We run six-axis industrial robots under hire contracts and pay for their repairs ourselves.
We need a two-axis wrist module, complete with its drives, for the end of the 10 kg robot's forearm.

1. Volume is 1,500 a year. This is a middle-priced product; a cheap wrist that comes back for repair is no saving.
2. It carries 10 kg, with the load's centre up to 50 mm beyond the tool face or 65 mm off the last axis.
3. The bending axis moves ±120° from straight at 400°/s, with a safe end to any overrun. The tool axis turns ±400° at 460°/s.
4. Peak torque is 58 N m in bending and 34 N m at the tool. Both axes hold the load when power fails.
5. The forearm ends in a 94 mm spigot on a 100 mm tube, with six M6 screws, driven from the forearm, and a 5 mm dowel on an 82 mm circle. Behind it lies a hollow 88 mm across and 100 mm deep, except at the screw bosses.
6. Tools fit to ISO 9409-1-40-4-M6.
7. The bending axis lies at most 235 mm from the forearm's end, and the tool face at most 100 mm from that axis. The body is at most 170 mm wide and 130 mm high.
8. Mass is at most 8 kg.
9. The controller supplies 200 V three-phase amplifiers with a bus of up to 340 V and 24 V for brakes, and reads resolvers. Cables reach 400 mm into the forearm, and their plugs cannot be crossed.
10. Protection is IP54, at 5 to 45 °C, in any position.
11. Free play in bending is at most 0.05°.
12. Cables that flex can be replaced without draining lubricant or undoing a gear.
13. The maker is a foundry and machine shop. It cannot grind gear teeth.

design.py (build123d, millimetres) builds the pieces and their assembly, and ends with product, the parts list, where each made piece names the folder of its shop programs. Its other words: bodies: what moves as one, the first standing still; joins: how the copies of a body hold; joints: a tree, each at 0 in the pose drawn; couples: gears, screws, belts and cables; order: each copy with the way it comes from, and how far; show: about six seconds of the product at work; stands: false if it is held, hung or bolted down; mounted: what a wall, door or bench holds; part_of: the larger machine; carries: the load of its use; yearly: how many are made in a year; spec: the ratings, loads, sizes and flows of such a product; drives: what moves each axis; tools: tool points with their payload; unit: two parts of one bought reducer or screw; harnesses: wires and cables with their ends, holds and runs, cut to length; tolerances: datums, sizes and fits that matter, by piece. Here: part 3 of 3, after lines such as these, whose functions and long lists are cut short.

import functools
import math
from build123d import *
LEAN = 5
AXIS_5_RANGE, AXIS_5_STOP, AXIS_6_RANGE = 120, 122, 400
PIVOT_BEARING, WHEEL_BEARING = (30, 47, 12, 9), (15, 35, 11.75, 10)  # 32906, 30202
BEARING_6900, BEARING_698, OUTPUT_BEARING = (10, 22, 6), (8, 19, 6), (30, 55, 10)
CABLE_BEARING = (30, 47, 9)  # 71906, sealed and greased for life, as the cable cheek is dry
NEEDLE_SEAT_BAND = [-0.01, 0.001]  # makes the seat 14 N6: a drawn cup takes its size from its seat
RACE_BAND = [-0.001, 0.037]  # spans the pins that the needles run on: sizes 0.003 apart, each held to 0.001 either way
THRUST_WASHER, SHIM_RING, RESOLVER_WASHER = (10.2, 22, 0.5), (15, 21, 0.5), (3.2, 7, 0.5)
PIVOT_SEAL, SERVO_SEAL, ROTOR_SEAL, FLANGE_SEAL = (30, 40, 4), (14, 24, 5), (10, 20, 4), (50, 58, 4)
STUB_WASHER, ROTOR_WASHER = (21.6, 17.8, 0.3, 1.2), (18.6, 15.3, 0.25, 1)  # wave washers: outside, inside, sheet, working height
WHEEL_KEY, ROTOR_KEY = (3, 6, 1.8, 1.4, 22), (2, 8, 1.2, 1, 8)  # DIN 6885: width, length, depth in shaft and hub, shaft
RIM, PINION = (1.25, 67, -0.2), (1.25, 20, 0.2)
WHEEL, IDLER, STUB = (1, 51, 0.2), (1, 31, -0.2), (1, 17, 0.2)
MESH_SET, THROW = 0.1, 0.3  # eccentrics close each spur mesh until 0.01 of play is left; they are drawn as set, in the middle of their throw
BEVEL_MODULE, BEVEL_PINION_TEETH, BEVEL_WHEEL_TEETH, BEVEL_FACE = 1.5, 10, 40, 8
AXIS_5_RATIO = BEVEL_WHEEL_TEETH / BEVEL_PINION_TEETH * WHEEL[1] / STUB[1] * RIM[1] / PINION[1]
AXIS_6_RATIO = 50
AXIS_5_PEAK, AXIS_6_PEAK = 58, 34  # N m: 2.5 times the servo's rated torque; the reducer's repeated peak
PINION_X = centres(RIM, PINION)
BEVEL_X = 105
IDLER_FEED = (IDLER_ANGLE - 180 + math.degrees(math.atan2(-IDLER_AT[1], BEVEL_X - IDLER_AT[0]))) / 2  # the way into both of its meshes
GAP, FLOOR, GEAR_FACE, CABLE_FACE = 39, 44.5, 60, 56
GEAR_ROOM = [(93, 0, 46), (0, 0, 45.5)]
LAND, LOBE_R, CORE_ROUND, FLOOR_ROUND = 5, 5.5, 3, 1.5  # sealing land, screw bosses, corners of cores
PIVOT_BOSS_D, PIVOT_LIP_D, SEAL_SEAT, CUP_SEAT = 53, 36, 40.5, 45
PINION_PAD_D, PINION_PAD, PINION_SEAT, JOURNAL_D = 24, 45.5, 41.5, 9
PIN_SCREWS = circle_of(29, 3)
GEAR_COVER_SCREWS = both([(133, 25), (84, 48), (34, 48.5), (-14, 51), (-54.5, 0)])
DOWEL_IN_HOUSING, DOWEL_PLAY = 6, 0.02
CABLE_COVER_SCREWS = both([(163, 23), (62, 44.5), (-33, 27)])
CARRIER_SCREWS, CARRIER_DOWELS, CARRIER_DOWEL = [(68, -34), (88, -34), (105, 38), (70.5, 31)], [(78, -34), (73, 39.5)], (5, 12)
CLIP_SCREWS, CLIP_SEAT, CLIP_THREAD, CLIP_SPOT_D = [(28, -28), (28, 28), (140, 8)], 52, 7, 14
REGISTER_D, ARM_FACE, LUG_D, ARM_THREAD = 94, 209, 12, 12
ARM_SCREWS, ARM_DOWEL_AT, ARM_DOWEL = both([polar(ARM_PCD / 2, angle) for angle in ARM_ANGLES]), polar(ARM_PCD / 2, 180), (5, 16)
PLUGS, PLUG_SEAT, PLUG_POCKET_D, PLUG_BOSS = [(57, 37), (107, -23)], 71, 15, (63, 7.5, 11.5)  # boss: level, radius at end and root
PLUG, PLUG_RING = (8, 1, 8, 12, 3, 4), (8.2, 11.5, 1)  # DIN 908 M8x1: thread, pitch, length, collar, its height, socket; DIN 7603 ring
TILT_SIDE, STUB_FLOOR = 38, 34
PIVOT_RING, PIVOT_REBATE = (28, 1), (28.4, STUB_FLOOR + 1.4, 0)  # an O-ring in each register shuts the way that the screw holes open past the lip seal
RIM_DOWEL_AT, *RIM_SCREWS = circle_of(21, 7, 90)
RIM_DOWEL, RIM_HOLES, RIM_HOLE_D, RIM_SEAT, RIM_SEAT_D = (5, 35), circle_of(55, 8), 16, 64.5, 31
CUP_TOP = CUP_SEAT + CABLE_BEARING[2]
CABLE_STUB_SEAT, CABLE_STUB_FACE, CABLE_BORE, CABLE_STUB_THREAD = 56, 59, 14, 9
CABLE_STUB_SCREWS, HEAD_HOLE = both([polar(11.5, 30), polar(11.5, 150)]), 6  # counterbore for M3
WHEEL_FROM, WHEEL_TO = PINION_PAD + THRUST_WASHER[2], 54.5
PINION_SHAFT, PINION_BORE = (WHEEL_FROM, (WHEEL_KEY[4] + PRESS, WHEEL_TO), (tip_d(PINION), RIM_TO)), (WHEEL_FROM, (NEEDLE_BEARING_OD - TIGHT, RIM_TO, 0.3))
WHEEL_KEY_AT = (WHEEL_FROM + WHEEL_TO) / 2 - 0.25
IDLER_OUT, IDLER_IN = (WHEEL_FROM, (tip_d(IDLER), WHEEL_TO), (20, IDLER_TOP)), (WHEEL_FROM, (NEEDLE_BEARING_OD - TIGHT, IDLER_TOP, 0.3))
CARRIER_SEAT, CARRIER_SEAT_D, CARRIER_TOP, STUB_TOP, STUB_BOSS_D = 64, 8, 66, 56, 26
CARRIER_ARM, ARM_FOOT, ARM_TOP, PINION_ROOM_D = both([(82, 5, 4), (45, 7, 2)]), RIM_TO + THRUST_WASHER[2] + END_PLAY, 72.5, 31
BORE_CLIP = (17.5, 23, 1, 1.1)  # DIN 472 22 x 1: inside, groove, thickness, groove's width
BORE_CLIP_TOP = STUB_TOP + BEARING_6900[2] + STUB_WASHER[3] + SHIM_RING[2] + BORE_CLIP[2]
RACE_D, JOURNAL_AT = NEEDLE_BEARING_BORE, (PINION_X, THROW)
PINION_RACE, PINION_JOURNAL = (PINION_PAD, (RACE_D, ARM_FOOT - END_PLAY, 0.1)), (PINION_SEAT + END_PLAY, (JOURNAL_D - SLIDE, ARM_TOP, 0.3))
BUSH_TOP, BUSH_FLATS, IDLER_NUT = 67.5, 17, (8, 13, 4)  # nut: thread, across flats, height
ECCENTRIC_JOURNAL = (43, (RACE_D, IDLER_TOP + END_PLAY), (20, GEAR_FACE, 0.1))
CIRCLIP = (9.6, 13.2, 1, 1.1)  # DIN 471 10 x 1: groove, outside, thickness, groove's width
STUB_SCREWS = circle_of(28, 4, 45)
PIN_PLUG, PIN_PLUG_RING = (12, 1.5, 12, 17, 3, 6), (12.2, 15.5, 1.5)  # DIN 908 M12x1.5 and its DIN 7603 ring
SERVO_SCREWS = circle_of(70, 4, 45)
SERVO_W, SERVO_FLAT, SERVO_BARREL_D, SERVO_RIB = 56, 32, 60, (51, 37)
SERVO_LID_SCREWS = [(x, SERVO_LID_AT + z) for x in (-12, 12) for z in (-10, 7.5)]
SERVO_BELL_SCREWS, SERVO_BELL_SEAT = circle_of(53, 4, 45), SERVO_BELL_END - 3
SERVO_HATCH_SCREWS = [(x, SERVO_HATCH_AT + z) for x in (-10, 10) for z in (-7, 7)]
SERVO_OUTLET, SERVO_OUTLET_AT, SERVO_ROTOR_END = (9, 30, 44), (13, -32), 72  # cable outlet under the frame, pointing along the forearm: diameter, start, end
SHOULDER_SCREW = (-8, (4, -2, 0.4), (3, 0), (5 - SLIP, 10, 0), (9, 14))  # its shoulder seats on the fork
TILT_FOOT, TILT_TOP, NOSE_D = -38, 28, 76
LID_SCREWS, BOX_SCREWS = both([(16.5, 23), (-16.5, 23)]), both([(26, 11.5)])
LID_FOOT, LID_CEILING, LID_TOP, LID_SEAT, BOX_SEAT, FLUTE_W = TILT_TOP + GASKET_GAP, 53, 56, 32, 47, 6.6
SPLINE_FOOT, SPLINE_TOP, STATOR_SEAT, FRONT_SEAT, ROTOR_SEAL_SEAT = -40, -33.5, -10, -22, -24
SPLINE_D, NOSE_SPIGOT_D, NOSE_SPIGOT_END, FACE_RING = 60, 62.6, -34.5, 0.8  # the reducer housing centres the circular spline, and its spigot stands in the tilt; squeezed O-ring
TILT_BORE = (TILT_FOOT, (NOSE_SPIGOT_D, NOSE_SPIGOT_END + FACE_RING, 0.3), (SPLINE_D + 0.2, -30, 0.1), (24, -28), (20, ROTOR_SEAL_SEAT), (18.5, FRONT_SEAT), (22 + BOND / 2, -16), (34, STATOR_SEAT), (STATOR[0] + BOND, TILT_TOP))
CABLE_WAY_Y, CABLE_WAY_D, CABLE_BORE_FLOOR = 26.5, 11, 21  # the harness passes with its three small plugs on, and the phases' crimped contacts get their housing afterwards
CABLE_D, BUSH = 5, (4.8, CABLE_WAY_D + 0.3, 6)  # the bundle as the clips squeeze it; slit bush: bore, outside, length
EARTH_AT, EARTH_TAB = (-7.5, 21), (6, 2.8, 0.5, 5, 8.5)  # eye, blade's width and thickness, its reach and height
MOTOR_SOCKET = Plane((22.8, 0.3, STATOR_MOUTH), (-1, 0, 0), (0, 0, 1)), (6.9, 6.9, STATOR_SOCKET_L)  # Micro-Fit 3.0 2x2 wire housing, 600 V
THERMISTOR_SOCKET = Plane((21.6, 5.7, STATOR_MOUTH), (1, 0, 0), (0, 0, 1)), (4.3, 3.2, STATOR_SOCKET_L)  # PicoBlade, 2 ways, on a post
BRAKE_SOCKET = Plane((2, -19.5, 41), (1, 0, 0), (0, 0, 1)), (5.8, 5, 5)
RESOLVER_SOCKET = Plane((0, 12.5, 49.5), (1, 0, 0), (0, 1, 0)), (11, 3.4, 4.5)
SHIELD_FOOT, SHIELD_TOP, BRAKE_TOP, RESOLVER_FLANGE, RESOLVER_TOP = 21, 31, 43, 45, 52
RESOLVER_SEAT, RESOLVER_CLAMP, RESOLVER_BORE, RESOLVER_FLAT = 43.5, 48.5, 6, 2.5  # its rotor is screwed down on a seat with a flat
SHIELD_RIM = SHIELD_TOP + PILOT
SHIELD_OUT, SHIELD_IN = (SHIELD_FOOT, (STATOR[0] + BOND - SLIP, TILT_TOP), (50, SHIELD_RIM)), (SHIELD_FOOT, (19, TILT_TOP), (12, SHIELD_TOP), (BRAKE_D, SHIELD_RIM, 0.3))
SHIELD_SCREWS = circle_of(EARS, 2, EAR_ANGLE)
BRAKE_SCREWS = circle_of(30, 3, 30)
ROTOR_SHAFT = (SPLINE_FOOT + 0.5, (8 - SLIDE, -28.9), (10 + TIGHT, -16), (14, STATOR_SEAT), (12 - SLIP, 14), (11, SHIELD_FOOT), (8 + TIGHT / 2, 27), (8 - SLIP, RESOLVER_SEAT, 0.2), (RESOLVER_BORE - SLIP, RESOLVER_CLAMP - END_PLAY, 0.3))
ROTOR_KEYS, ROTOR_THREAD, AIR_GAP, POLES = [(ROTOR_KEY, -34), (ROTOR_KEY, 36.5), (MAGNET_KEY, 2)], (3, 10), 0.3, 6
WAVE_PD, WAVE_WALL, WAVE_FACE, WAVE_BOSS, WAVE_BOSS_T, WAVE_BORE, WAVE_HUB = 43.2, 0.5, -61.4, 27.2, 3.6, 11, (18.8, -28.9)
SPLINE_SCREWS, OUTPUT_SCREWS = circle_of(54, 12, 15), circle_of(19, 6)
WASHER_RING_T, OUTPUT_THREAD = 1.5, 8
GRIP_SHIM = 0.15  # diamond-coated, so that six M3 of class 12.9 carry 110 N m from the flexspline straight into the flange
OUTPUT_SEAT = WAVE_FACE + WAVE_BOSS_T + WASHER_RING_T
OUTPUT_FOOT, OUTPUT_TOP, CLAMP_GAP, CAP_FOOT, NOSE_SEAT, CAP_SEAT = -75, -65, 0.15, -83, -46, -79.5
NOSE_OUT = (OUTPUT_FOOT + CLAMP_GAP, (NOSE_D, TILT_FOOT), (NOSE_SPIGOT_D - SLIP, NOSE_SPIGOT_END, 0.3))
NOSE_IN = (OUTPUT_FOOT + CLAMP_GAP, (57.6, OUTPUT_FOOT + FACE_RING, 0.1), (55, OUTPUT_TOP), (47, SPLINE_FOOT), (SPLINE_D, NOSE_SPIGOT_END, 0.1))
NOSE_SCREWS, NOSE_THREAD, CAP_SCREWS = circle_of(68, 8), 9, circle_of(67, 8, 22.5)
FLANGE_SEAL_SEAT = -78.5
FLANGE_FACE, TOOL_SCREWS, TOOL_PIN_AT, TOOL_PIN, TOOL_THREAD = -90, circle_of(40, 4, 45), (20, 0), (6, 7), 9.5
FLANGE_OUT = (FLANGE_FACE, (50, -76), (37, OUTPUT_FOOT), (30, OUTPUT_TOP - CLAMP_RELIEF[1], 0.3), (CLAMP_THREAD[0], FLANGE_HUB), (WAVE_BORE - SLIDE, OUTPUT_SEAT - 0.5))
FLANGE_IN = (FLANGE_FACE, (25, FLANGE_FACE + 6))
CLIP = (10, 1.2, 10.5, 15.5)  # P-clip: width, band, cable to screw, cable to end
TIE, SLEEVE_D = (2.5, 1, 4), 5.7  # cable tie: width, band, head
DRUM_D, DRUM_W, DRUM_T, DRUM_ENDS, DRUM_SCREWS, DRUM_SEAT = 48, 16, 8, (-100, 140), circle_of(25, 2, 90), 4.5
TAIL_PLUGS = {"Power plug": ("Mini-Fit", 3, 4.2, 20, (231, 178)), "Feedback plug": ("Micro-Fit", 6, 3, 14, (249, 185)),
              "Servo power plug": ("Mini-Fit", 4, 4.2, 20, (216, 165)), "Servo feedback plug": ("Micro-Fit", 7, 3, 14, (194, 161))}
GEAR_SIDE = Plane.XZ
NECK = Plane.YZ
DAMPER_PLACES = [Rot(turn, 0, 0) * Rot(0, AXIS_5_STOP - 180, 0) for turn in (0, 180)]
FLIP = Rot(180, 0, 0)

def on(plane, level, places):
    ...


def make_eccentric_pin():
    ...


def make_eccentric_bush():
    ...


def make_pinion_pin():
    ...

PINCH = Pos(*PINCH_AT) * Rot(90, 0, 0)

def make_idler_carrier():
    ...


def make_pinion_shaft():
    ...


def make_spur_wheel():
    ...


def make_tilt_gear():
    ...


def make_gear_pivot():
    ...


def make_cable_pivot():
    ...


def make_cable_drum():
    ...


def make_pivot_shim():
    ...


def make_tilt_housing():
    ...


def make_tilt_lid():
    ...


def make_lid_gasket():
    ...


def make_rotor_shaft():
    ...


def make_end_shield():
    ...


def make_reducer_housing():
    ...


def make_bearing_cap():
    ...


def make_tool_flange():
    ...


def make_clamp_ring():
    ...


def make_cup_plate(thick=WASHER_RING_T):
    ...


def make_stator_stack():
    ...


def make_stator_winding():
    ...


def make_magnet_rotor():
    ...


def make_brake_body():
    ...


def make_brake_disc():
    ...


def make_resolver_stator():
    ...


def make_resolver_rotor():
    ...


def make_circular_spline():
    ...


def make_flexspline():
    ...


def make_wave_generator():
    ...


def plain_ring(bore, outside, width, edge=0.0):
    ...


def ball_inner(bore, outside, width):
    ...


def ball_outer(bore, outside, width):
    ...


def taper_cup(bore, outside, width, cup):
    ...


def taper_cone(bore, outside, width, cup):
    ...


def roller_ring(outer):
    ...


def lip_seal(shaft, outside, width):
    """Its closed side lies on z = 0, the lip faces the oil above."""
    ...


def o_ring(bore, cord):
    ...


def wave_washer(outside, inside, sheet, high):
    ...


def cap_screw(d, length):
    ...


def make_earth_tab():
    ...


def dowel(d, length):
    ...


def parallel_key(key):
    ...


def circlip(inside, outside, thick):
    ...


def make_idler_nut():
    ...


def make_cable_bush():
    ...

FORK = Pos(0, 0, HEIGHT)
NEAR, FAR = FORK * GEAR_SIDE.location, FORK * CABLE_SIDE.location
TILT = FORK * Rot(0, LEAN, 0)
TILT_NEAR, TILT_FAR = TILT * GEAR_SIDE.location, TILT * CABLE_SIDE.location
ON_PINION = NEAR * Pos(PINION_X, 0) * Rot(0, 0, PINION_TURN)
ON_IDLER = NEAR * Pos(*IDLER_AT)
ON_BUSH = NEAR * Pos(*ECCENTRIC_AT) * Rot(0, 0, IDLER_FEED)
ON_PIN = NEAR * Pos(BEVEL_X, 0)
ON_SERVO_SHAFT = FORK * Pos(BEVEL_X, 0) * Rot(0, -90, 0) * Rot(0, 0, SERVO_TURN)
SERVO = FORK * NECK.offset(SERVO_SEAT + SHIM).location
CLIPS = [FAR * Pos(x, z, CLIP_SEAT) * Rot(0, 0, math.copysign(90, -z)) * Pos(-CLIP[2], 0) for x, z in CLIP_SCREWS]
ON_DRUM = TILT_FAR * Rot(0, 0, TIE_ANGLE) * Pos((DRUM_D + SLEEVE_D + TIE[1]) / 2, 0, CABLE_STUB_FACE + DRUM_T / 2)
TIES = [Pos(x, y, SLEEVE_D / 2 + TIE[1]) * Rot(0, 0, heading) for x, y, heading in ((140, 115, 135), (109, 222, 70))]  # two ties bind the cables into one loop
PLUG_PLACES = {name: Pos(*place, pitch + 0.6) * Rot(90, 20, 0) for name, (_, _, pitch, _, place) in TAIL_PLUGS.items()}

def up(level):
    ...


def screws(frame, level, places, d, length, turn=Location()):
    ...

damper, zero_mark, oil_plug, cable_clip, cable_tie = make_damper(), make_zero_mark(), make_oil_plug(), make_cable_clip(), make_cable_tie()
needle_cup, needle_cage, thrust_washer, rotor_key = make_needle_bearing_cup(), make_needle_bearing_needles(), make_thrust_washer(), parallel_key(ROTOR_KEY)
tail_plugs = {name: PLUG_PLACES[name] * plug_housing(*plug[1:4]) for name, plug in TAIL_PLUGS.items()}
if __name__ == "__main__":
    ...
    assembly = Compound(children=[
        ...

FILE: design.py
        ON_IDLER * Rot(0, 0, IDLER_FEED - 90) * make_eccentric_pin(),  # Eccentric pin-1
        ON_BUSH * make_eccentric_bush(),  # Eccentric bush-1
        ON_BUSH * Pos(THROW, 0, BUSH_TOP) * make_idler_nut(),  # Idler nut-1
        ON_IDLER * up(PINION_PAD - CIRCLIP[2]) * circlip(*CIRCLIP[:3]),  # Circlip-1
        ON_PIN * up(BORE_CLIP_TOP - BORE_CLIP[2] - SHIM_RING[2]) * plain_ring(*SHIM_RING),  # Shim ring-1
        ON_PIN * up(BORE_CLIP_TOP - BORE_CLIP[2]) * circlip(*BORE_CLIP[:3]),  # Bore circlip-1
        NEAR * make_idler_carrier(),  # Idler carrier-1
        *[NEAR * Pos(*place, GEAR_FACE - DOWEL_IN_HOUSING) * dowel(*CARRIER_DOWEL) for place in CARRIER_DOWELS],  # Carrier dowel
        *screws(NEAR, CARRIER_SEAT, CARRIER_SCREWS, 4, 12),  # Carrier screw
        NEAR * PINCH * cap_screw(2.5, 16),  # Pinch screw-1
        NEAR * Pos(PINION_X, 0) * Rot(0, 0, 90) * make_pinion_pin(),  # Pinion pin-1
        ON_PINION * make_pinion_shaft(),  # Pinion shaft-1
        ON_PINION * make_spur_wheel(),  # Spur wheel-1
        ON_PINION * up(WHEEL_KEY_AT) * parallel_key(WHEEL_KEY),  # Wheel key-1
        TILT_NEAR * make_tilt_gear(),  # Tilt gear-1
        TILT_NEAR * make_gear_pivot(),  # Gear pivot-1
        *screws(TILT_NEAR, RIM_SEAT, RIM_SCREWS, 5, 40),  # Tilt gear screw
        TILT_NEAR * Pos(*RIM_DOWEL_AT, STUB_FLOOR - DOWEL_IN_HOUSING) * dowel(*RIM_DOWEL),  # Tilt gear dowel-1
        TILT_FAR * make_cable_pivot(),  # Cable pivot-1
        TILT_FAR * up(CUP_TOP) * make_pivot_shim(),  # Pivot shim-1
        *screws(TILT_FAR, CABLE_STUB_SEAT, CABLE_STUB_SCREWS, 3, 30),  # Pivot screw
        TILT_FAR * up(CABLE_STUB_FACE) * make_cable_drum(),  # Cable drum-1
        *screws(TILT_FAR, CABLE_STUB_FACE + DRUM_SEAT, DRUM_SCREWS, 3, 10),  # Drum screw
        *[side * up((STUB_FLOOR + PIVOT_REBATE[1]) / 2) * o_ring(*PIVOT_RING) for side in (TILT_NEAR, TILT_FAR)],  # Pivot O-ring
        *[side * up(SEAL_SEAT) * lip_seal(*PIVOT_SEAL) for side in (NEAR, FAR)],  # Pivot seal
        NEAR * up(CUP_SEAT) * taper_cup(*PIVOT_BEARING),  # Pivot bearing outer ring-1
        NEAR * up(CUP_SEAT) * taper_cone(*PIVOT_BEARING),  # Pivot bearing inner ring-1
        FAR * up(CUP_SEAT) * ball_outer(*CABLE_BEARING),  # Sealed pivot bearing outer ring-1
        FAR * up(CUP_SEAT) * ball_inner(*CABLE_BEARING),  # Sealed pivot bearing inner ring-1
        TILT * make_tilt_housing(),  # Tilt housing-1
        TILT * make_tilt_lid(),  # Tilt lid-1
        TILT * up(TILT_TOP) * make_lid_gasket(),  # Lid gasket-1
        *screws(TILT, LID_SEAT, LID_SCREWS, 3, 10),  # Lid screw
        *screws(TILT, BOX_SEAT, BOX_SCREWS[1:], 3, 25),  # Long lid screw
        *screws(TILT, BOX_SEAT, BOX_SCREWS[:1], 3, 25),  # Bare lid screw
        TILT * up(STATOR_SEAT) * make_stator_stack(),  # Stator stack-1
        TILT * up(STATOR_SEAT) * make_stator_winding(),  # Stator winding-1
        TILT * up(STATOR_SEAT) * make_magnet_rotor(),  # Magnet rotor-1
        TILT * make_rotor_shaft(),  # Rotor shaft-1
        *[TILT * Pos((key[4] - ROTOR_KEY[4]) / 2, 0, level) * rotor_key for key, level in ROTOR_KEYS],  # Rotor key
        TILT * up(ROTOR_SEAL_SEAT) * FLIP * lip_seal(*ROTOR_SEAL),  # Rotor seal-1
        TILT * up(SHIELD_FOOT) * ball_outer(*BEARING_698),  # Rear bearing outer ring-1
        TILT * up(SHIELD_FOOT) * ball_inner(*BEARING_698),  # Rear bearing inner ring-1
        TILT * up(SHIELD_FOOT + BEARING_698[2]) * wave_washer(*ROTOR_WASHER),  # Rotor wave washer-1
        TILT * make_end_shield(),  # End shield-1
        *screws(TILT, SHIELD_RIM, SHIELD_SCREWS, 2.5, 10),  # Shield screw
        TILT * make_brake_body(),  # Brake body-1
        TILT * make_brake_disc(),  # Brake disc-1
        TILT * make_resolver_stator(),  # Resolver stator-1
        TILT * make_resolver_rotor(),  # Resolver rotor-1
        TILT * up(RESOLVER_CLAMP) * plain_ring(*RESOLVER_WASHER),  # Resolver washer-1
        TILT * up(RESOLVER_CLAMP + RESOLVER_WASHER[2]) * cap_screw(3, 6),  # Resolver screw-1
        *screws(TILT, RESOLVER_FLANGE, BRAKE_SCREWS, 2.5, 20),  # Brake screw
        TILT * make_circular_spline(),  # Circular spline-1
        TILT * make_flexspline(),  # Flexspline-1
        TILT * make_wave_generator(),  # Wave generator-1
        *screws(TILT, SPLINE_TOP, SPLINE_SCREWS, 3, 12),  # Spline screw
        TILT * up(SPLINE_FOOT - 0.8) * plain_ring(3.7, 11, 0.8),  # Shaft end washer-1
        TILT * up(SPLINE_FOOT - 0.8) * FLIP * cap_screw(3, 10),  # Shaft end screw-1
        TILT * make_reducer_housing(),  # Reducer housing-1
        TILT * up(NOSE_SPIGOT_END + FACE_RING / 2) * o_ring(SPLINE_D, 1),  # Reducer O-ring-1
        *screws(TILT, NOSE_SEAT, NOSE_SCREWS, 3, 16, FLIP),  # Reducer housing screw
        TILT * up(OUTPUT_FOOT) * roller_ring(outer=True),  # Output bearing outer ring-1
        TILT * up(OUTPUT_FOOT) * roller_ring(outer=False),  # Output bearing inner ring-1
        TILT * make_tool_flange(),  # Tool flange-1
        TILT * make_clamp_ring(),  # Clamp ring-1
        TILT * up(WAVE_FACE - GRIP_SHIM) * make_cup_plate(GRIP_SHIM),  # Friction shim-1
        TILT * up(OUTPUT_SEAT - WASHER_RING_T) * make_cup_plate(),  # Cup plate-1
        *screws(TILT, OUTPUT_SEAT, OUTPUT_SCREWS, 3, 12),  # Output screw
        TILT * make_bearing_cap(),  # Bearing cap-1
        TILT * up(OUTPUT_FOOT + FACE_RING / 2) * o_ring(55, 1),  # Cap O-ring-1
        TILT * up(FLANGE_SEAL_SEAT - FLANGE_SEAL[2]) * lip_seal(*FLANGE_SEAL),  # Flange seal-1
        *screws(TILT, CAP_SEAT, CAP_SCREWS, 3, 10, FLIP),  # Bearing cap screw
        TILT * Pos(0, CABLE_WAY_Y, TILT_TOP - BUSH[2]) * make_cable_bush(),  # Cable bush-1
        TILT * Pos(*EARTH_AT, TILT_TOP) * make_earth_tab(),  # Earth tab-1
        TILT * Pos(*EARTH_AT, TILT_TOP + EARTH_TAB[2]) * cap_screw(3, 6),  # Earth screw-1
        *[place * cable_clip for place in CLIPS],  # Cable clip
        *screws(FAR, CLIP_SEAT + 2 * CLIP[1], CLIP_SCREWS, 4, 8),  # Clip screw
        *[place * cable_tie for place in TIES],  # Cable tie
        tail_plugs["Power plug"],  # Power plug-1
        tail_plugs["Servo power plug"],  # Servo power plug-1
        tail_plugs["Feedback plug"],  # Feedback plug-1
        tail_plugs["Servo feedback plug"],  # Servo feedback plug-1
    ])


# ---------------------------------------------------------------- product
def every(name, places):
    return [f"{name}-{k + 1}" for k in range(len(places))]


def one(*names):
    return [f"{name}-1" for name in names]


def rings(name, number=1):
    return [f"{name} outer ring-{number}", f"{name} inner ring-{number}"]


def needles(number):
    return [f"Needle bearing cup-{number}", f"Needle bearing needles-{number}"]


def spot(frame, x=0.0, y=0.0, z=0.0):
    return [round(v, 4) for v in (frame * Pos(x, y, z)).position]


def way(frame, x=0.0, y=0.0, z=1.0):
    return [round(v, 6) for v in (frame * Pos(x, y, z)).position - frame.position]


def positioned(plane, level, places, **more):
    """Holes that locate the gear train."""
    return [{"at": spot(place), "position": 0.03, **more} for place in on(plane, level, places)]


def levelled(plane, *points):
    """Faces that set an end play or a preload."""
    return [{"at": spot(plane.location, *point), "place": 0.05} for point in points]


def banded(steps, size, *numbers):
    """Steps of a turned piece that are held to a band of size."""
    return [{"at": [0, steps[k][0] / 2, steps[k][1] - 1], "size": size} for k in numbers]


def made(name, material, finish, **more):
    return {name: {"folder": name.lower().replace(" ", "_"), "material": material, "finish": finish, **more}}


def unit(bought, *parts):
    return {name: {"bought": bought, "material": material, "finish": finish, "grams": grams} for name, material, finish, grams in parts}


def bought_screws(size, *names, finish="blackened steel"):
    return {name: {"bought": f"ISO4762 {size}", "finish": finish} for name in names}


def bought_seal(name, size, grams):
    return unit("rotary shaft seal {} x {} x {}, FKM".format(*size), (name, "rubber FKM", "black rubber", grams))


def put(copies, source=None, travel=60):
    return {"put": copies, "from": source, "travel": travel} if source else {"put": copies}


ORANGE, CASTING, GEAR_STEEL, SHAFT_STEEL, BAR_ALLOY = "#f78d14 paint", "aluminium A356", "case-hardening steel 16MnCr5", "alloy steel 42CrMo4", "aluminium 6061-T6"
RACE, WIRE = ("bearing steel 100Cr6", "ground steel"), "flex PTFE 600 V"
GEAR_WAY, CABLE_WAY, NECK_WAY, NOSE_WAY, LID_WAY, TOOL_WAY = [0, -1, 0], [0, 1, 0], [1, 0, 0], [-1, 0, 0], way(TILT), way(TILT, z=-1)

PIECES = {
    **made("Fork housing", CASTING, ORANGE), **made("Gear cover", CASTING, ORANGE), **made("Cable cover", CASTING, ORANGE),
    **made("Tilt housing", CASTING, ORANGE), **made("Tilt lid", CASTING, ORANGE),
    **made("Reducer housing", BAR_ALLOY, ORANGE), **made("Bearing cap", BAR_ALLOY, ORANGE), **made("End shield", BAR_ALLOY, "aluminium"),
    **made("Gear cover gasket", "rubber NBR", "black rubber"), **made("Cable cover gasket", "rubber NBR", "black rubber"), **made("Lid gasket", "rubber NBR", "black rubber"),
    **made("Forearm gasket", "rubber NBR", "black rubber"), **made("Zero mark", "stainless steel 304", "stainless steel"),
    **made("Damper", "rubber NBR", "#f78d14 rubber"),
    **made("Bevel pinion", GEAR_STEEL, "steel"), **made("Bevel wheel", GEAR_STEEL, "steel"), **made("Pinion stub", GEAR_STEEL, "steel"), **made("Idler gear", GEAR_STEEL, "steel"),
    **made("Spur wheel", GEAR_STEEL, "steel"), **made("Pinion shaft", GEAR_STEEL, "steel"), **made("Tilt gear", GEAR_STEEL, "steel"),
    **made("Fixed pin", SHAFT_STEEL, "steel"), **made("Eccentric pin", GEAR_STEEL, "steel"), **made("Eccentric bush", SHAFT_STEEL, "steel"), **made("Pinion pin", GEAR_STEEL, "steel"),
    **made("Idler carrier", "aluminium 7075-T6", "aluminium"), **made("Thrust washer", "spring steel", "steel"), **made("Cable drum", "acetal (POM)", "white plastic"),
    **made("Gear pivot", SHAFT_STEEL, "steel"), **made("Cable pivot", SHAFT_STEEL, "steel"), **made("Rotor shaft", SHAFT_STEEL, "steel"),
    **made("Tool flange", SHAFT_STEEL, "nickel"), **made("Clamp ring", SHAFT_STEEL, "steel"), **made("Cup plate", "steel C45", "steel"),
    **made("Motor shim", "brass C260", "brass"), **made("Pin shim", "brass C260", "brass"), **made("Pivot shim", "brass C260", "brass"),
    # The servo is built to order, with a long grooved pilot and a cross hole in its shaft; so are the keyed hubs, pilots and sockets of axis 6.
    **unit("AC servo motor 200 W, 0.64 N m, 3000 rpm, 60 flange, with resolver and 24 V holding brake",
           ("Servo frame", "aluminium", "#d5d9e6 paint", 880), ("Servo end bell", "aluminium", "#9a9ca0 paint", 340), ("Servo resolver cap", "aluminium", "aluminium", 50),
           ("Servo terminal lid", "aluminium", "#a5b6c0 paint", 6), ("Servo hatch", "aluminium", "#c2ccd6 paint", 4), ("Servo shaft", "steel", "steel", 120)),
    **unit("frameless servo motor 36 x 24, 100 W, 0.32 N m, 200 V, with thermistor",
           ("Stator stack", "laminated silicon steel", "steel", 88), ("Stator winding", "copper, potted", "copper", 50), ("Magnet rotor", "steel ring with neodymium magnets", "nickel", 37)),
    **unit("spring-applied brake 0.32 N m, 24 V, bore 8, 35 x 12", ("Brake body", "mild steel S235", "zinc steel", 66), ("Brake disc", "steel with linings", "black linings", 9)),
    **unit("frameless brushless resolver, size 10, bore 6", ("Resolver stator", "laminated silicon steel", "steel", 26), ("Resolver rotor", "laminated silicon steel", "copper", 6)),
    **unit("strain wave reducer, size 17 cup set with keyed hub, 50 to 1, 16 N m",
           ("Circular spline", "cast iron", "grey steel", 75), ("Flexspline", "alloy steel", "bright steel", 30), ("Wave generator", "bearing steel", "bright steel", 45)),
    **unit("crossed roller bearing 30 x 55 x 10, split outer ring, 8.36 kN", ("Output bearing outer ring", *RACE, 71), ("Output bearing inner ring", *RACE, 49)),
    **unit("tapered roller bearing 32906 P5", ("Pivot bearing outer ring", *RACE, 24), ("Pivot bearing inner ring", *RACE, 48)),
    **unit("tapered roller bearing 30202 P5", ("Wheel bearing outer ring", *RACE, 21), ("Wheel bearing inner ring", *RACE, 33)),
    **unit("angular contact ball bearing 71906, 30 x 47 x 9, 25 degrees, sealed on both sides and greased for life", ("Sealed pivot bearing outer ring", *RACE, 30), ("Sealed pivot bearing inner ring", *RACE, 19)),
    **unit("drawn cup needle bearing HK1010, 10 x 14 x 10", ("Needle bearing cup", "case-hardened sheet steel", "bright steel", 2.25),
           ("Needle bearing needles", "bearing steel 100Cr6 needles in a steel cage", "bright steel", 1.84)),
    "Ball bearing outer ring": {"bought": "BEARING 6900"}, "Ball bearing inner ring": {"bought": "BEARING 6900"},
    "Rear bearing outer ring": {"bought": "BEARING 698"}, "Rear bearing inner ring": {"bought": "BEARING 698"},
    **bought_seal("Pivot seal", PIVOT_SEAL, 4), **bought_seal("Servo shaft seal", SERVO_SEAL, 3), **bought_seal("Rotor seal", ROTOR_SEAL, 2), **bought_seal("Flange seal", FLANGE_SEAL, 5),
    "Servo O-ring": {"bought": "ORING 47.5x1.5"}, "Pin O-ring": {"bought": "ORING 17.5x1.5"}, "Reducer O-ring": {"bought": "ORING 60x1"}, "Cap O-ring": {"bought": "ORING 55x1"},
    "Stub wave washer": {"bought": "wave spring washer for bearing 608, 21.6 x 17.8 x 0.3, 30 N", "material": "spring steel", "finish": "bright steel", "grams": 0.3, "flexible": True},
    "Rotor wave washer": {"bought": "wave spring washer for bearing 626, 18.6 x 15.3 x 0.25, 25 N", "material": "spring steel", "finish": "bright steel", "grams": 0.2, "flexible": True},
    "Circlip": {"bought": "shaft circlip DIN 471 10 x 1, groove 9.6 x 1.1", "material": "spring steel", "finish": "blackened steel", "grams": 0.4, "flexible": True},
    "Bore circlip": {"bought": "bore circlip DIN 472 22 x 1, groove 23 x 1.1", "material": "spring steel", "finish": "blackened steel", "grams": 1.1, "flexible": True},
    "Damper screw": {"bought": "shoulder screw 5 x 10, M4, 12.9", "material": SHAFT_STEEL, "finish": "blackened steel", "grams": 4.1,
                     "threads": [{"male": True, "d": 4, "pitch": 0.7, "from": [0, 0, SHOULDER_SCREW[1][1]], "to": [0, 0, SHOULDER_SCREW[0]]}]},
    "Pivot O-ring": {"bought": "ORING {}x{}".format(*PIVOT_RING)},
    **unit("shim ring 15 x 21 x 0.5, steel, DIN 988", ("Shim ring", "steel DC01", "bright steel", 0.7)),
    **unit("diamond-coated friction shim for a size 17 flexspline", ("Friction shim", "spring steel", "grey steel", 0.5)),
    **unit("right-angle earth tab 2.8 x 0.5, toothed M3 eye", ("Earth tab", "brass C260", "tin", 0.2)),
    "Cable clip": {"bought": "nylon P-clip 5 mm, 10 wide, M4, black", "material": "PA6", "finish": "black plastic", "grams": 0.7, "flexible": True},
    "Cable tie": {"bought": "nylon cable tie 100 x 2.5, black", "material": "PA6", "finish": "black plastic", "grams": 0.1, "flexible": True},
    "Oil plug": {"bought": "screw plug DIN908 M8x1, steel, hexagon socket 4", "material": "mild steel S235", "finish": ORANGE, "grams": 5.1,
                 "threads": [{"male": True, "d": PLUG[0], "pitch": PLUG[1], "from": [0, 0, -1.5], "to": [0, 0, -PLUG[2]]}]},
    **unit("flat sealing ring DIN 7603 8 x 11.5 x 1, copper, for M8", ("Sealing ring", "copper", "copper", 0.5)),
    "Pin oil plug": {"bought": "screw plug DIN908 M12x1.5, steel, hexagon socket 6", "material": "mild steel S235", "finish": "zinc steel", "grams": 13.4,
                     "threads": [{"male": True, "d": PIN_PLUG[0], "pitch": PIN_PLUG[1], "from": [0, 0, -1.5 * PIN_PLUG[1]], "to": [0, 0, -PIN_PLUG[2]]}]},
    **unit("flat sealing ring DIN 7603 12 x 15.5 x 1.5, copper, for M12", ("Pin sealing ring", "copper", "copper", 0.96)),
    **unit("spring pin DIN 1481 4 x 20", ("Cross pin", "spring steel", "blackened steel", 1.2)),
    **unit("parallel key ISO 773 3 x 3 x 6", ("Wheel key", "steel C45", "steel", 0.4)),
    **unit("parallel key ISO 773 2 x 2 x 8", ("Rotor key", "steel C45", "steel", 0.2)),
    **unit("large or penny washer ISO7093 M3.5, 11 x 0.8, zinc steel", ("Shaft end washer", "mild steel S235", "zinc steel", 0.5)),
    **unit("slit rubber cable bush for an 11 mm hole, bore 4.8", ("Cable bush", "rubber NBR", "black rubber", 0.6)),
    **{name: {"bought": f"{kind} 2x{columns} crimp plug", "material": "PA6", "finish": "white plastic", "grams": grams} for (name, (kind, columns, *_)), grams in zip(TAIL_PLUGS.items(), (3, 2.2, 4, 2.6))},
    "Carrier dowel": {"bought": "ISO2338 5x12"}, "Forearm dowel": {"bought": "ISO2338 5x16"}, "Tilt gear dowel": {"bought": "ISO2338 5x35"},
    "Resolver washer": {"bought": "ISO7089 M3"}, "Idler nut": {"bought": "ISO4035 M8"},
    **bought_screws("M4x12", "Gear cover screw", "Cable cover screw", finish=ORANGE), **bought_screws("M3x10", "Lid screw", finish=ORANGE),
    **bought_screws("M2x6", "Terminal lid screw", "Hatch screw"), **bought_screws("M2.5x10", "Shield screw"), **bought_screws("M2.5x16", "Pinch screw"), **bought_screws("M2.5x20", "Brake screw"),
    **bought_screws("M3x6", "Earth screw", "Resolver screw"), **bought_screws("M3x10", "Drum screw", "End bell screw", "Shaft end screw", "Bearing cap screw"),
    **bought_screws("M3x12", "Spline screw", "Output screw"), **bought_screws("M3x16", "Reducer housing screw"),
    **bought_screws("M3x25", "Long lid screw", finish=ORANGE), **bought_screws("M3x25", "Bare lid screw"), **bought_screws("M3x30", "Pivot screw"),
    **bought_screws("M4x8", "Clip screw"), **bought_screws("M4x12", "Stub screw", "Pin screw", "Carrier screw"),
    **bought_screws("M5x16", "Servo screw"), **bought_screws("M5x40", "Tilt gear screw"),
}
PIECES["Servo end bell"]["threads"] = [
    *[{"male": False, "d": 3, "pitch": 0.5, "from": [x, y, SERVO_BELL_SEAT], "to": [x, y, SERVO_BELL_SEAT - 12]} for x, y in SERVO_BELL_SCREWS],
    *[{"male": False, "d": 2, "pitch": 0.4, "from": [x, SERVO_W / 2, z], "to": [x, SERVO_W / 2 - 8, z]} for x, z in SERVO_LID_SCREWS]]
PIECES["Servo frame"]["threads"] = [{"male": False, "d": 2, "pitch": 0.4, "from": [x, SERVO_W / 2, z], "to": [x, SERVO_W / 2 - 8, z]} for x, z in SERVO_HATCH_SCREWS]

BODIES = {
    "fork": one("Fork housing"),
    "tilt": one("Tilt housing", "Tilt lid", "Lid gasket", "Tilt gear", "Tilt gear dowel", "Gear pivot", "Cable pivot", "Pivot shim", "Stator stack", "Stator winding", "Rotor seal",
                "Rear bearing outer ring", "Rotor wave washer", "End shield", "Brake body", "Resolver stator", "Circular spline", "Reducer housing", "Reducer O-ring",
                "Output bearing outer ring", "Bearing cap", "Cap O-ring", "Flange seal", "Cable bush", "Pivot bearing inner ring")
    + one("Earth tab", "Earth screw", "Sealed pivot bearing inner ring", "Cable drum") + every("Drum screw", DRUM_SCREWS) + ["Pivot O-ring-1", "Pivot O-ring-2"]
    + ["Ball bearing outer ring-2", "Zero mark-2"] + every("Tilt gear screw", RIM_SCREWS) + every("Pivot screw", CABLE_STUB_SCREWS)
    + every("Lid screw", LID_SCREWS) + one("Long lid screw", "Bare lid screw") + every("Shield screw", SHIELD_SCREWS) + every("Brake screw", BRAKE_SCREWS)
    + every("Spline screw", SPLINE_SCREWS) + every("Reducer housing screw", NOSE_SCREWS) + every("Bearing cap screw", CAP_SCREWS),
    "flange": one("Tool flange", "Output bearing inner ring", "Clamp ring", "Friction shim", "Flexspline", "Cup plate") + every("Output screw", OUTPUT_SCREWS),
    "axis 6 rotor": one("Rotor shaft", "Magnet rotor", "Wave generator", "Shaft end washer", "Shaft end screw", "Rear bearing inner ring", "Brake disc", "Resolver rotor")
    + one("Resolver washer", "Resolver screw") + every("Rotor key", ROTOR_KEYS) + ["Ball bearing inner ring-2"],
    "pinion shaft": one("Pinion shaft", "Spur wheel", "Wheel key") + ["Needle bearing cup-1", "Needle bearing cup-2"],
    "idler": ["Idler gear-1", "Needle bearing cup-3"],
    "bevel wheel": one("Bevel wheel", "Pinion stub", "Wheel bearing outer ring", "Ball bearing inner ring") + every("Stub screw", STUB_SCREWS),
    "axis 5 rotor": one("Servo shaft", "Bevel pinion", "Cross pin"),
}

# Seals, dowels and spring pins are sold oversize, and are drawn at their fitted size
PRESSED = {
    "Fork housing-1": ["Pivot seal-1", "Pivot seal-2", "Pivot bearing outer ring-1", "Sealed pivot bearing outer ring-1", "Carrier dowel-1", "Carrier dowel-2", "Forearm dowel-1"],
    "Servo frame-1": ["Servo shaft seal-1"], "Bevel pinion-1": ["Cross pin-1"], "Bevel wheel-1": ["Wheel bearing outer ring-1"],
    "Pinion stub-1": ["Ball bearing inner ring-1"], "Idler gear-1": ["Needle bearing cup-3"], "Pinion shaft-1": ["Spur wheel-1", "Needle bearing cup-1", "Needle bearing cup-2"],
    "Gear pivot-1": ["Pivot bearing inner ring-1", "Tilt gear dowel-1"],
    "Tilt housing-1": ["Rotor seal-1", "Cable bush-1"], "Bearing cap-1": ["Flange seal-1"], "Rotor shaft-1": ["Ball bearing inner ring-2", "Rear bearing inner ring-1"],
}
# The rotor's front bearing is bonded: it takes the wave generator's thrust, 64 N either way.
# The brake's disc floats on its keyed hub, and the two are drawn as one
# Inner screws, damper screws, the clamp ring and the idler's nut also get medium threadlocker, which lets them be undone and is not listed as glue
BONDED = {"Fork housing-1": ["Zero mark-1", "Forearm gasket-1"], "Tilt housing-1": ["Stator stack-1", "Ball bearing outer ring-2", "Zero mark-2"], "Rotor shaft-1": ["Magnet rotor-1"]}
CLAMPED = {"Idler carrier-1": ["Pinion pin-1"]}

# The reducer and the cable's loop are greased before they are closed, and the gear room gets 0.65 litres of oil, which leaves air for it to expand into; none is drawn
# Shims and shim ring are picked by thickness to set the bevel mesh, the pivots' preload and the stub's wave washer, and are drawn at their middle size
# The pinion's pin and the idler's eccentric pin are picked by diameter to leave their needle bearings (in the pinion, the tighter of its two) at most 0.005 of clearance, and are drawn at their smallest size
ORDER = [
    {"group": "rotor", "steps": [
        put(one("Rotor shaft")), put(["Rotor key-3"], way(TILT, 1, 0, 0)), put(one("Magnet rotor"), LID_WAY, 70), put(rings("Ball bearing", 2), TOOL_WAY), put(rings("Rear bearing"), LID_WAY)]},
    {"group": "output", "steps": [
        put(one("Tool flange")), put(rings("Output bearing"), LID_WAY), put(one("Clamp ring"), LID_WAY), put(one("Friction shim"), LID_WAY), put(one("Flexspline"), LID_WAY),
        put(one("Cup plate"), LID_WAY), put(every("Output screw", OUTPUT_SCREWS), LID_WAY)]},
    # The two splines are meshed first, in plain view, while the flexspline is still round.
    {"group": "gearhead", "steps": [
        put(one("Reducer housing")), put(["@output"], TOOL_WAY), put(one("Circular spline"), LID_WAY), put(every("Spline screw", SPLINE_SCREWS), LID_WAY), put(one("Reducer O-ring"), LID_WAY)]},
    {"group": "cap", "steps": [put(one("Bearing cap")), put(one("Flange seal"), TOOL_WAY)]},
    {"group": "tilt", "steps": [
        put(one("Tilt housing")), put(one("Stator stack", "Stator winding"), LID_WAY), put(["@rotor"], LID_WAY, 90), put(one("Rotor seal"), TOOL_WAY),
        put(one("Rotor wave washer"), LID_WAY), put(one("End shield"), LID_WAY), put(every("Shield screw", SHIELD_SCREWS), LID_WAY),
        {"put": ["Rotor key-1"], "path": [way(TILT, 4, 0, 0), way(TILT, z=-30)]}, put(one("Wave generator"), TOOL_WAY), put(one("Shaft end washer"), TOOL_WAY), put(one("Shaft end screw"), TOOL_WAY),
        # The wave generator enters last, turned by the rotor's free end: the brake is not yet on.
        put(["@gearhead"], TOOL_WAY), put(every("Reducer housing screw", NOSE_SCREWS), TOOL_WAY), put(one("Cap O-ring"), TOOL_WAY), put(["@cap"], TOOL_WAY),
        put(every("Bearing cap screw", CAP_SCREWS), TOOL_WAY), {"put": ["Rotor key-2"], "path": [way(TILT, 4, 0, 0), way(TILT, z=30)]}, put(one("Brake body", "Brake disc"), LID_WAY),
        put(one("Resolver stator", "Resolver rotor"), LID_WAY), put(one("Resolver washer"), LID_WAY), put(one("Resolver screw"), LID_WAY), put(every("Brake screw", BRAKE_SCREWS), LID_WAY),
        put(one("Earth tab"), LID_WAY), put(one("Earth screw"), LID_WAY), put(["Zero mark-2"], way(TILT, 1, 0, 0)),
        # The pivots' O-rings are laid in grease on the floors of the registers, so they pass no bearing or lip, and only the pivots' cones squeeze them.
        put(["Pivot O-ring-1"], GEAR_WAY), put(["Pivot O-ring-2"], CABLE_WAY)]},
    {"group": "fixed pin", "steps": [
        put(one("Fixed pin")), put(one("Pin shim"), GEAR_WAY), put(one("Pin O-ring"), GEAR_WAY)]},
    {"group": "bevel wheel", "steps": [
        put(one("Bevel wheel")), put(one("Wheel bearing outer ring"), CABLE_WAY), put(one("Pinion stub"), GEAR_WAY),
        put(every("Stub screw", STUB_SCREWS), GEAR_WAY, 90)]},

    {"group": "servo", "steps": [
        put(one("Servo frame", "Servo end bell", "Servo resolver cap", "Servo terminal lid", "Servo hatch", "Servo shaft")),
        # The servo comes with these screws and its shaft seal fitted
        put(every("End bell screw", SERVO_BELL_SCREWS), NECK_WAY), put(every("Terminal lid screw", SERVO_LID_SCREWS) + every("Hatch screw", SERVO_HATCH_SCREWS), [0, 0, 1]),
        put(one("Servo shaft seal"), NOSE_WAY), put(one("Motor shim"), NOSE_WAY), put(one("Servo O-ring"), NOSE_WAY), put(one("Bevel pinion"), NOSE_WAY),
        put(one("Cross pin"), way(ON_SERVO_SHAFT, 0, 1, 0))]},
    # The wheel's press fit carries the reversing torque and closes the shaft's bore, which is honed back to size before the needle bearings go in.
    {"group": "pinion shaft", "steps": [
        put(one("Pinion shaft")), put(one("Wheel key"), way(ON_PINION, 1, 0, 0)), put(one("Spur wheel"), CABLE_WAY), put(needles(1), CABLE_WAY), put(needles(2), GEAR_WAY)]},
    {"group": "idler", "steps": [
        put(one("Idler gear")), put(needles(3), GEAR_WAY), put(one("Eccentric pin"), GEAR_WAY), put(["Thrust washer-3"], CABLE_WAY), put(one("Circlip"), CABLE_WAY),
        put(one("Idler carrier"), GEAR_WAY), put(one("Eccentric bush"), GEAR_WAY), put(one("Idler nut"), GEAR_WAY)]},
    {"group": "gear pivot", "steps": [put(one("Gear pivot")), put(["Pivot bearing inner ring-1"], CABLE_WAY)]},
    {"group": "cable pivot", "steps": [put(one("Cable pivot")), put(one("Pivot shim"), GEAR_WAY)]},
    put(one("Fork housing")), put(one("Forearm dowel", "Forearm gasket"), NECK_WAY), put(every("Carrier dowel", CARRIER_DOWELS), GEAR_WAY), put(["Zero mark-1"], [0, 0, -1], 20),
    *[put([f"{name}-{k + 1}"], way(place)) for k, place in enumerate(DAMPER_PLACES) for name in ("Damper", "Damper screw")],
    put(["Pivot seal-1"], GEAR_WAY), put(one("Pivot bearing outer ring"), GEAR_WAY), put(["Pivot seal-2"], CABLE_WAY), put(rings("Sealed pivot bearing"), CABLE_WAY),
    put(["@fixed pin"], CABLE_WAY), put(every("Pin screw", PIN_SCREWS), CABLE_WAY), put(one("Wheel bearing inner ring"), GEAR_WAY, 110), put(["@bevel wheel"], GEAR_WAY, 110),
    put(["@servo"], NECK_WAY, 110), put(every("Servo screw", SERVO_SCREWS), NECK_WAY, 140),
    put(one("Pinion pin"), GEAR_WAY), put(["Thrust washer-1"], GEAR_WAY), put(["@pinion shaft"], GEAR_WAY), put(["Thrust washer-2"], GEAR_WAY),
    put(["@tilt"], NOSE_WAY, 130), put(["@gear pivot"], GEAR_WAY), put(one("Tilt gear"), GEAR_WAY), put(one("Tilt gear dowel"), GEAR_WAY), put(every("Tilt gear screw", RIM_SCREWS), GEAR_WAY),
    put(["@cable pivot"], CABLE_WAY), put(every("Pivot screw", CABLE_STUB_SCREWS), CABLE_WAY),
    put(["@idler"], GEAR_WAY), put(every("Carrier screw", CARRIER_SCREWS), GEAR_WAY),
    # The idler cannot pass the stub's bearing, so that is pressed on now; the stub stands on an anvil through the fixed pin, and the taper bearing takes no force.
    put(rings("Ball bearing", 1), GEAR_WAY), put(one("Stub wave washer"), GEAR_WAY), put(one("Shim ring"), GEAR_WAY), put(one("Bore circlip"), GEAR_WAY),
    # With the cover off, the pinion's pin is set at the tightest place of its mesh and pinched; then the idler's pin and bush are set, and its nut is tightened.
    put(one("Pinch screw"), way(NEAR * PINCH)),
    put(one("Pin sealing ring"), CABLE_WAY), put(one("Pin oil plug"), CABLE_WAY),
    put(one("Cable drum"), CABLE_WAY), put(every("Drum screw", DRUM_SCREWS), CABLE_WAY),
    put(one(*TAIL_PLUGS), [0, 0, 1]), {"put": every("Cable tie", TIES), "in_place": "tied"},
    put(one("Cable bush"), LID_WAY), put(every("Cable clip", CLIPS), CABLE_WAY), put(every("Clip screw", CLIPS), CABLE_WAY),
    put(one("Lid gasket"), LID_WAY), put(one("Tilt lid"), LID_WAY), put(every("Lid screw", LID_SCREWS) + one("Long lid screw", "Bare lid screw"), LID_WAY),
    put(one("Cable cover gasket"), CABLE_WAY), put(one("Cable cover"), CABLE_WAY), put(every("Cable cover screw", CABLE_COVER_SCREWS), CABLE_WAY),
    put(one("Gear cover gasket"), GEAR_WAY), put(one("Gear cover"), GEAR_WAY), put(every("Gear cover screw", GEAR_COVER_SCREWS), GEAR_WAY),
    put(every("Sealing ring", PLUGS), GEAR_WAY), put(every("Oil plug", PLUGS), GEAR_WAY),
]


def cable_set(name, plugs, after, ends, holds, runs, amps):
    """A motor's wires, from its own ends to a power plug and a feedback plug."""
    for end, plug in zip(("power", "feedback"), plugs):
        place = PLUG_PLACES[plug]
        ends[end] = {"on": f"{plug}-1", "drawn": f"{plug}-1", "by": "{} 2x{}".format(*TAIL_PLUGS[plug]), "at": spot(place), "out": way(place, z=-1), "row": way(place, 1, 0, 0)}
    thermistor, brake, resolver = (end if end in ends else "motor" for end in ("thermistor", "brake", "resolver"))
    first_thermistor, first_brake, first_resolver = (1, 1, 1) if brake != "motor" else (5, 7, 9)
    wires = [[f"{net} {name}", f"motor.{k + 1}", f"power.{k + 1}", f"AWG24 {colour} {WIRE}", amps] for k, (net, colour) in enumerate((("U", "red"), ("V", "white"), ("W", "black")))]
    wires += [[f"PE {name}", "earth.1" if "earth" in ends else "motor.4", "power.4", f"AWG24 green-yellow {WIRE}", 0]]
    wires += [[f"{net} {name}", f"{brake}.{first_brake + k}", f"power.{k + 5}", f"AWG26 {colour} {WIRE}", 0.3] for k, (net, colour) in enumerate((("Brake 24V", "yellow"), ("Brake 0V", "blue")))]
    wires += [[f"PTC{k + 1} {name}", f"{thermistor}.{first_thermistor + k}", f"feedback.{k + 11}", f"AWG26 grey {WIRE}", 0.01] for k in range(2)]
    cores = (("+", "white"), ("-", "brown"), (" screen", "clear"))  # each screen's drain wire has a pin of its own, which the measurement board takes to 0 V
    pairs = [{"kind": "2x0.08 screened twisted pair robot cable with drain wire", "d": 1.9, "from": resolver, "to": "feedback",
              "cores": [[f"{net}{sign} {name}", str(first_resolver + 3 * k + j), str(1 + 3 * k + j), colour, 0.05] for j, (sign, colour) in enumerate(cores)]}
             for k, net in enumerate(("EXC", "SIN", "COS"))]
    return {"name": name, "after": after, "ends": ends, "holds": holds, "runs": runs, "wires": wires, "cables": pairs}


def plugged(copy, kind, mouth):
    frame = TILT * mouth.location
    return {"on": copy, "by": kind, "at": spot(frame), "out": way(frame), "row": way(frame, 1, 0, 0)}


def tied(side):
    # The ties only bind the two tails together: loop and plugs lie loose until the forearm's clamp takes them
    return {f"tie {k + 1}": {"by": f"Cable tie-{k + 1}", "at": spot(tie, y=side * SLEEVE_D / 2), "along": way(tie, 1, 0, 0)} for k, tie in enumerate(TIES)}


def led(frame, *points):
    return [spot(frame, *point) for point in points]


# Supply, all from the controller through the forearm's harness: three phases and earth at 200 V from one servo amplifier to each motor
# (axis 5: 1.5 A, 3.8 A at its peak torque; axis 6: 0.9 A, 2.6 A) and 24 V, 0.3 A from the brake output to each brake, on the power plugs;
# resolvers to the measurement board in the robot's base and thermistors to the controller, on the feedback plugs.
# The amplifiers switch a bus of up to 340 V, so every wire and plug of the phases is rated 600 V, and no thermistor shares a plug with them.
# The controller's stop circuit cuts the amplifiers and the brake supply.
HARNESSES = [
    cable_set("Axis 6", ("Power plug", "Feedback plug"), "Cable tie-1", {
        "motor": {**plugged("Stator winding-1", "Micro-Fit 2x2", MOTOR_SOCKET[0]), "fitted_in_place": True},
        "thermistor": plugged("Stator winding-1", "PicoBlade 2", THERMISTOR_SOCKET[0]),
        "earth": {"on": "Earth tab-1", "by": "spade 2.8", "at": spot(TILT * Pos(*EARTH_AT, TILT_TOP), 0, EARTH_TAB[3] + EARTH_TAB[2] / 2, 2), "out": LID_WAY, "row": way(TILT, 1, 0, 0)},
        "brake": plugged("Brake body-1", "JST GH 2", BRAKE_SOCKET[0]),
        "resolver": plugged("Resolver stator-1", "JST SH 9", RESOLVER_SOCKET[0]),
    }, {
        "bush": {"by": "Cable bush-1", "at": spot(TILT, 0, CABLE_WAY_Y, TILT_TOP - BUSH[2] / 2), "along": TOOL_WAY},
        "drum": {"tie": "Cable drum-1", "at": spot(ON_DRUM), "along": way(ON_DRUM, 0, -1, 0)},
        **{f"clip {k + 1}": {"by": f"Cable clip-{k + 1}", "at": spot(clip, z=CABLE_D / 2 + CLIP[1]), "along": NECK_WAY} for k, clip in enumerate(CLIPS)},
        **tied(1), "fan": {"at": [227, 211, CABLE_D / 2], "along": [0.4, -0.9, 0]},
    }, [
        ["motor", 59, *led(TILT, (21.5, 0, 44), (15, 6, 50.3), (7, 18, 50), (2, 26, 41)), "bush"],
        ["thermistor", 66, *led(TILT, (20.5, 3.8, 42), (18, 3.8, 48), (14.5, 10, 51), (8.5, 19, 50), (4, 27, 41)), "bush"],
        ["brake", 82, *led(TILT, (-4, -17, 50), (-13, -9, 50), (-15.5, 2, 50), (-9, 15, 50), (-3, 24, 44)), "bush"], ["resolver", 32, "bush"],
        ["earth", 31, *led(TILT, (-4.5, 28, 47)), "bush"],
        {"via": ["bush", 94, *led(TILT_FAR, (0, -10, 27.5), (2, 0, 38), (3, 1, 50), (-3, -3, 60.5), (-14, -6, 63), (-25, 2, 63)), "drum"], "cover": "sleeve"},
        {"via": ["drum", 242, *led(FAR, (-5, 32, 63), (30, 38, 63.5), (66, 33, 62), (94, 22, 61), (104, -3, 60), (90, -25, 58), (62, -34, 56.5)), "clip 1"], "cover": "sleeve"},
        {"via": ["clip 1", 158, *led(FAR, (0, -35, 51), (-23, -22, 49), (-32, 0, 49), (-23, 22, 49), (0, 35, 51)), "clip 2",
                 116, *led(FAR, (60, 33, 50), (85, 29, 48), (108, 24, 50)), "clip 3"], "cover": "sleeve"},
        {"via": ["clip 3", 258, *led(FORK, (162, 53, -10), (177, 42, -2), (195, 37, 0), (217, 37, -6), (226, 44, -38), (208, 60, -70), (175, 80, -90)), "tie 1"], "cover": "sleeve"},
        {"via": ["tie 1", 123, *led(FORK, (106, 165, -94)), "tie 2", 180, *led(FORK, (136, 272, -94), (190, 264, -94)), "fan"], "cover": "sleeve"},
        ["fan", 35, "power"], ["fan", 36, "feedback"],
    ], 0.9),
    cable_set("Axis 5", ("Servo power plug", "Servo feedback plug"), "Cable tie-1", {
        "motor": {"on": "Servo frame-1", "by": "lead", "at": spot(SERVO, *SERVO_OUTLET_AT, SERVO_OUTLET[2]), "out": NECK_WAY},
    }, {
        **tied(-1), "fan": {"at": [212, 203, CABLE_D / 2], "along": [0.3, -0.95, 0]},
    }, [
        {"via": ["motor", 195, *led(FORK, (234, 16, -48), (229, 28, -74), (208, 52, -91), (178, 85, -94)), "tie 1"], "cover": "sleeve"},
        {"via": ["tie 1", 117, *led(FORK, (112, 167, -94)), "tie 2", 140, *led(FORK, (133, 250, -94), (184, 241, -94)), "fan"], "cover": "sleeve"},
        ["fan", 40, "power"], ["fan", 50, "feedback"],
    ], 1.5),
]

product = {
    "name": "Industrial robot wrist, axes 5 and 6",
    "yearly": 1500,
    "part_of": "six-axis industrial robot",
    "stands": False,
    "mounted": ["Fork housing-1"],  # by six M6 to the forearm, which also closes the neck against dust and water
    "pieces": PIECES,
    "bodies": BODIES,
    "joins": [[copy, host, how] for how, hosts in (("press", PRESSED), ("glue", BONDED), ("clamp", CLAMPED)) for host, copies in hosts.items() for copy in copies],
    "joints": [
        {"name": "axis 5", "type": "hinge", "on": "fork", "moves": "tilt", "at": spot(FORK), "axis": CABLE_WAY, "range": [90 - LEAN - AXIS_5_RANGE, 90 - LEAN + AXIS_5_RANGE]},
        {"name": "axis 6", "type": "hinge", "on": "tilt", "moves": "flange", "at": spot(TILT, z=OUTPUT_FOOT + 5), "axis": TOOL_WAY, "range": [-AXIS_6_RANGE, AXIS_6_RANGE]},
        {"name": "axis 6 rotor", "type": "hinge", "on": "tilt", "moves": "axis 6 rotor", "at": spot(TILT), "axis": TOOL_WAY},
        {"name": "pinion shaft", "type": "hinge", "on": "fork", "moves": "pinion shaft", "at": spot(ON_PINION, z=WHEEL_TO), "axis": CABLE_WAY},
        {"name": "idler", "type": "hinge", "on": "fork", "moves": "idler", "at": spot(ON_IDLER, z=WHEEL_TO - 3), "axis": CABLE_WAY},
        {"name": "bevel wheel", "type": "hinge", "on": "fork", "moves": "bevel wheel", "at": spot(ON_PIN), "axis": CABLE_WAY},
        {"name": "axis 5 rotor", "type": "hinge", "on": "fork", "moves": "axis 5 rotor", "at": spot(SERVO), "axis": NECK_WAY},
    ],
    "couples": [
        {"follows": "pinion shaft", "drive": "axis 5", "ratio": -RIM[1] / PINION[1], "between": one("Pinion shaft", "Tilt gear")},
        {"follows": "idler", "drive": "pinion shaft", "ratio": -WHEEL[1] / IDLER[1], "between": one("Idler gear", "Spur wheel")},
        {"follows": "bevel wheel", "drive": "idler", "ratio": -IDLER[1] / STUB[1], "between": one("Pinion stub", "Idler gear")},
        {"follows": "axis 5 rotor", "drive": "bevel wheel", "ratio": -BEVEL_WHEEL_TEETH / BEVEL_PINION_TEETH, "between": one("Bevel pinion", "Bevel wheel")},
        {"follows": "axis 6 rotor", "drive": "axis 6", "ratio": -AXIS_6_RATIO, "between": one("Wave generator", "Flexspline"), "unit": True},
    ],
    "drives": [  # motor torque x ratio x efficiency
        {"joint": "axis 5", "by": one("Servo frame", "Servo shaft"), "rated": round(0.64 * AXIS_5_RATIO * 0.9), "peak": AXIS_5_PEAK, "speed": 400, "brake": True},
        {"joint": "axis 6", "by": one("Stator stack", "Magnet rotor"), "rated": round(0.32 * AXIS_6_RATIO * 0.75), "peak": AXIS_6_PEAK, "speed": 460, "brake": True},
    ],
    "tools": [{"on": "Tool flange-1", "at": spot(TILT, z=FLANGE_FACE), "payload_kg": 10}],  # its centre may stand 50 beyond the face or 65 off axis 6
    "harnesses": HARNESSES,
    "tolerances": {
        "Fork housing": {"general": "ISO 2768-mK", "datums": [spot(GEAR_SIDE.location, 0, GEAR_ROOM[1][2] + LAND, GEAR_FACE), spot(GEAR_SIDE.location, z=CUP_SEAT + 4)],
                         "features": positioned(GEAR_SIDE, GEAR_FACE - 3, CARRIER_DOWELS) + positioned(GEAR_SIDE, PINION_SEAT + 2, [JOURNAL_AT], size="H7")
                         + levelled(GEAR_SIDE, (PINION_X, JOURNAL_D, PINION_PAD))
                         + positioned(NECK, ARM_FACE + 1, [(0, REGISTER_D / 2)], size="H7", position=0.05)
                         + positioned(NECK, ARM_FACE - 4, [ARM_DOWEL_AT], size="H7", position=0.05)},
        "Idler carrier": {"general": "ISO 2768-fH", "datums": [[BEVEL_X - STUB_BOSS_D, 0, GEAR_FACE]],
                          "features": positioned(Plane.XY, GEAR_FACE + 2, CARRIER_DOWELS) + positioned(Plane.XY, STUB_TOP + 3, [(BEVEL_X, 0)], size="H7")
                          + positioned(Plane.XY, ARM_FOOT + 2, [JOURNAL_AT], size="H7") + levelled(Plane.XY, (PINION_X + JOURNAL_D, 0, ARM_FOOT))},
        **{name: {"general": "ISO 2768-fH"} for name in ("Eccentric bush", "Pinion stub")},
        **{name: {"general": "ISO 2768-fH", "features": banded(steps, RACE_BAND, 1)} for name, steps in (("Pinion pin", PINION_RACE), ("Eccentric pin", ECCENTRIC_JOURNAL))},
        "Pinion shaft": {"general": "ISO 2768-fH", "features": banded(PINION_SHAFT, "js6", 1) + banded(PINION_BORE, NEEDLE_SEAT_BAND, 1)},
        "Idler gear": {"general": "ISO 2768-fH", "features": banded(IDLER_IN, NEEDLE_SEAT_BAND, 1)},
        "End shield": {"general": "ISO 2768-fH", "features": [{"at": [SHIELD_OUT[1][0] / 2, 0, TILT_TOP - 2], "size": "h7"}]},
        # These seats keep the three members of the strain wave set on one axis.
        "Tilt housing": {"general": "ISO 2768-mK", "features": banded(TILT_BORE, "H6", 1) + banded(TILT_BORE, "JS6", 6) + banded(TILT_BORE, "H7", 8)},
        "Reducer housing": {"general": "ISO 2768-fH", "features": banded(NOSE_OUT, "js6", 2) + banded(NOSE_IN, "H6", 2, 4)},
        "Rotor shaft": {"general": "ISO 2768-mK", "features": banded(ROTOR_SHAFT, "js6", 1)},
        "Tool flange": {"general": "ISO 2768-mK", "datums": [[0, TOOL_PIN_AT[0], FLANGE_FACE], [0, FLANGE_IN[1][0] / 2, FLANGE_FACE + 3]],
                        "features": banded(FLANGE_OUT, "js6", 5) + banded(FLANGE_OUT, "h8", 1) + banded(FLANGE_IN, "H7", 1)
                        + positioned(Plane.XY, FLANGE_FACE + 3, [TOOL_PIN_AT], size="H7")},
    },
    "order": ORDER,
    "show": [
        {"move": {"axis 5": 85, "axis 6": 180}, "seconds": 1.2},
        {"move": {"axis 6": -270}, "seconds": 1.5},
        {"move": {"axis 5": 195, "axis 6": 90}, "seconds": 1.5},
        {"move": {"axis 5": 0, "axis 6": 0}, "seconds": 1.8},
    ],
    "carries": [{"on": ["Tool flange-1"], "newtons": 98}],
    "spec": {"grams": 6500, "ip": 54, "celsius": [5, 45], "mates": [["Tool flange-1", "PCD 40"]],
             "loads": [{"joint": "axis 5", "newton_metres": AXIS_5_PEAK}, {"joint": "axis 6", "newton_metres": AXIS_6_PEAK}]},
}
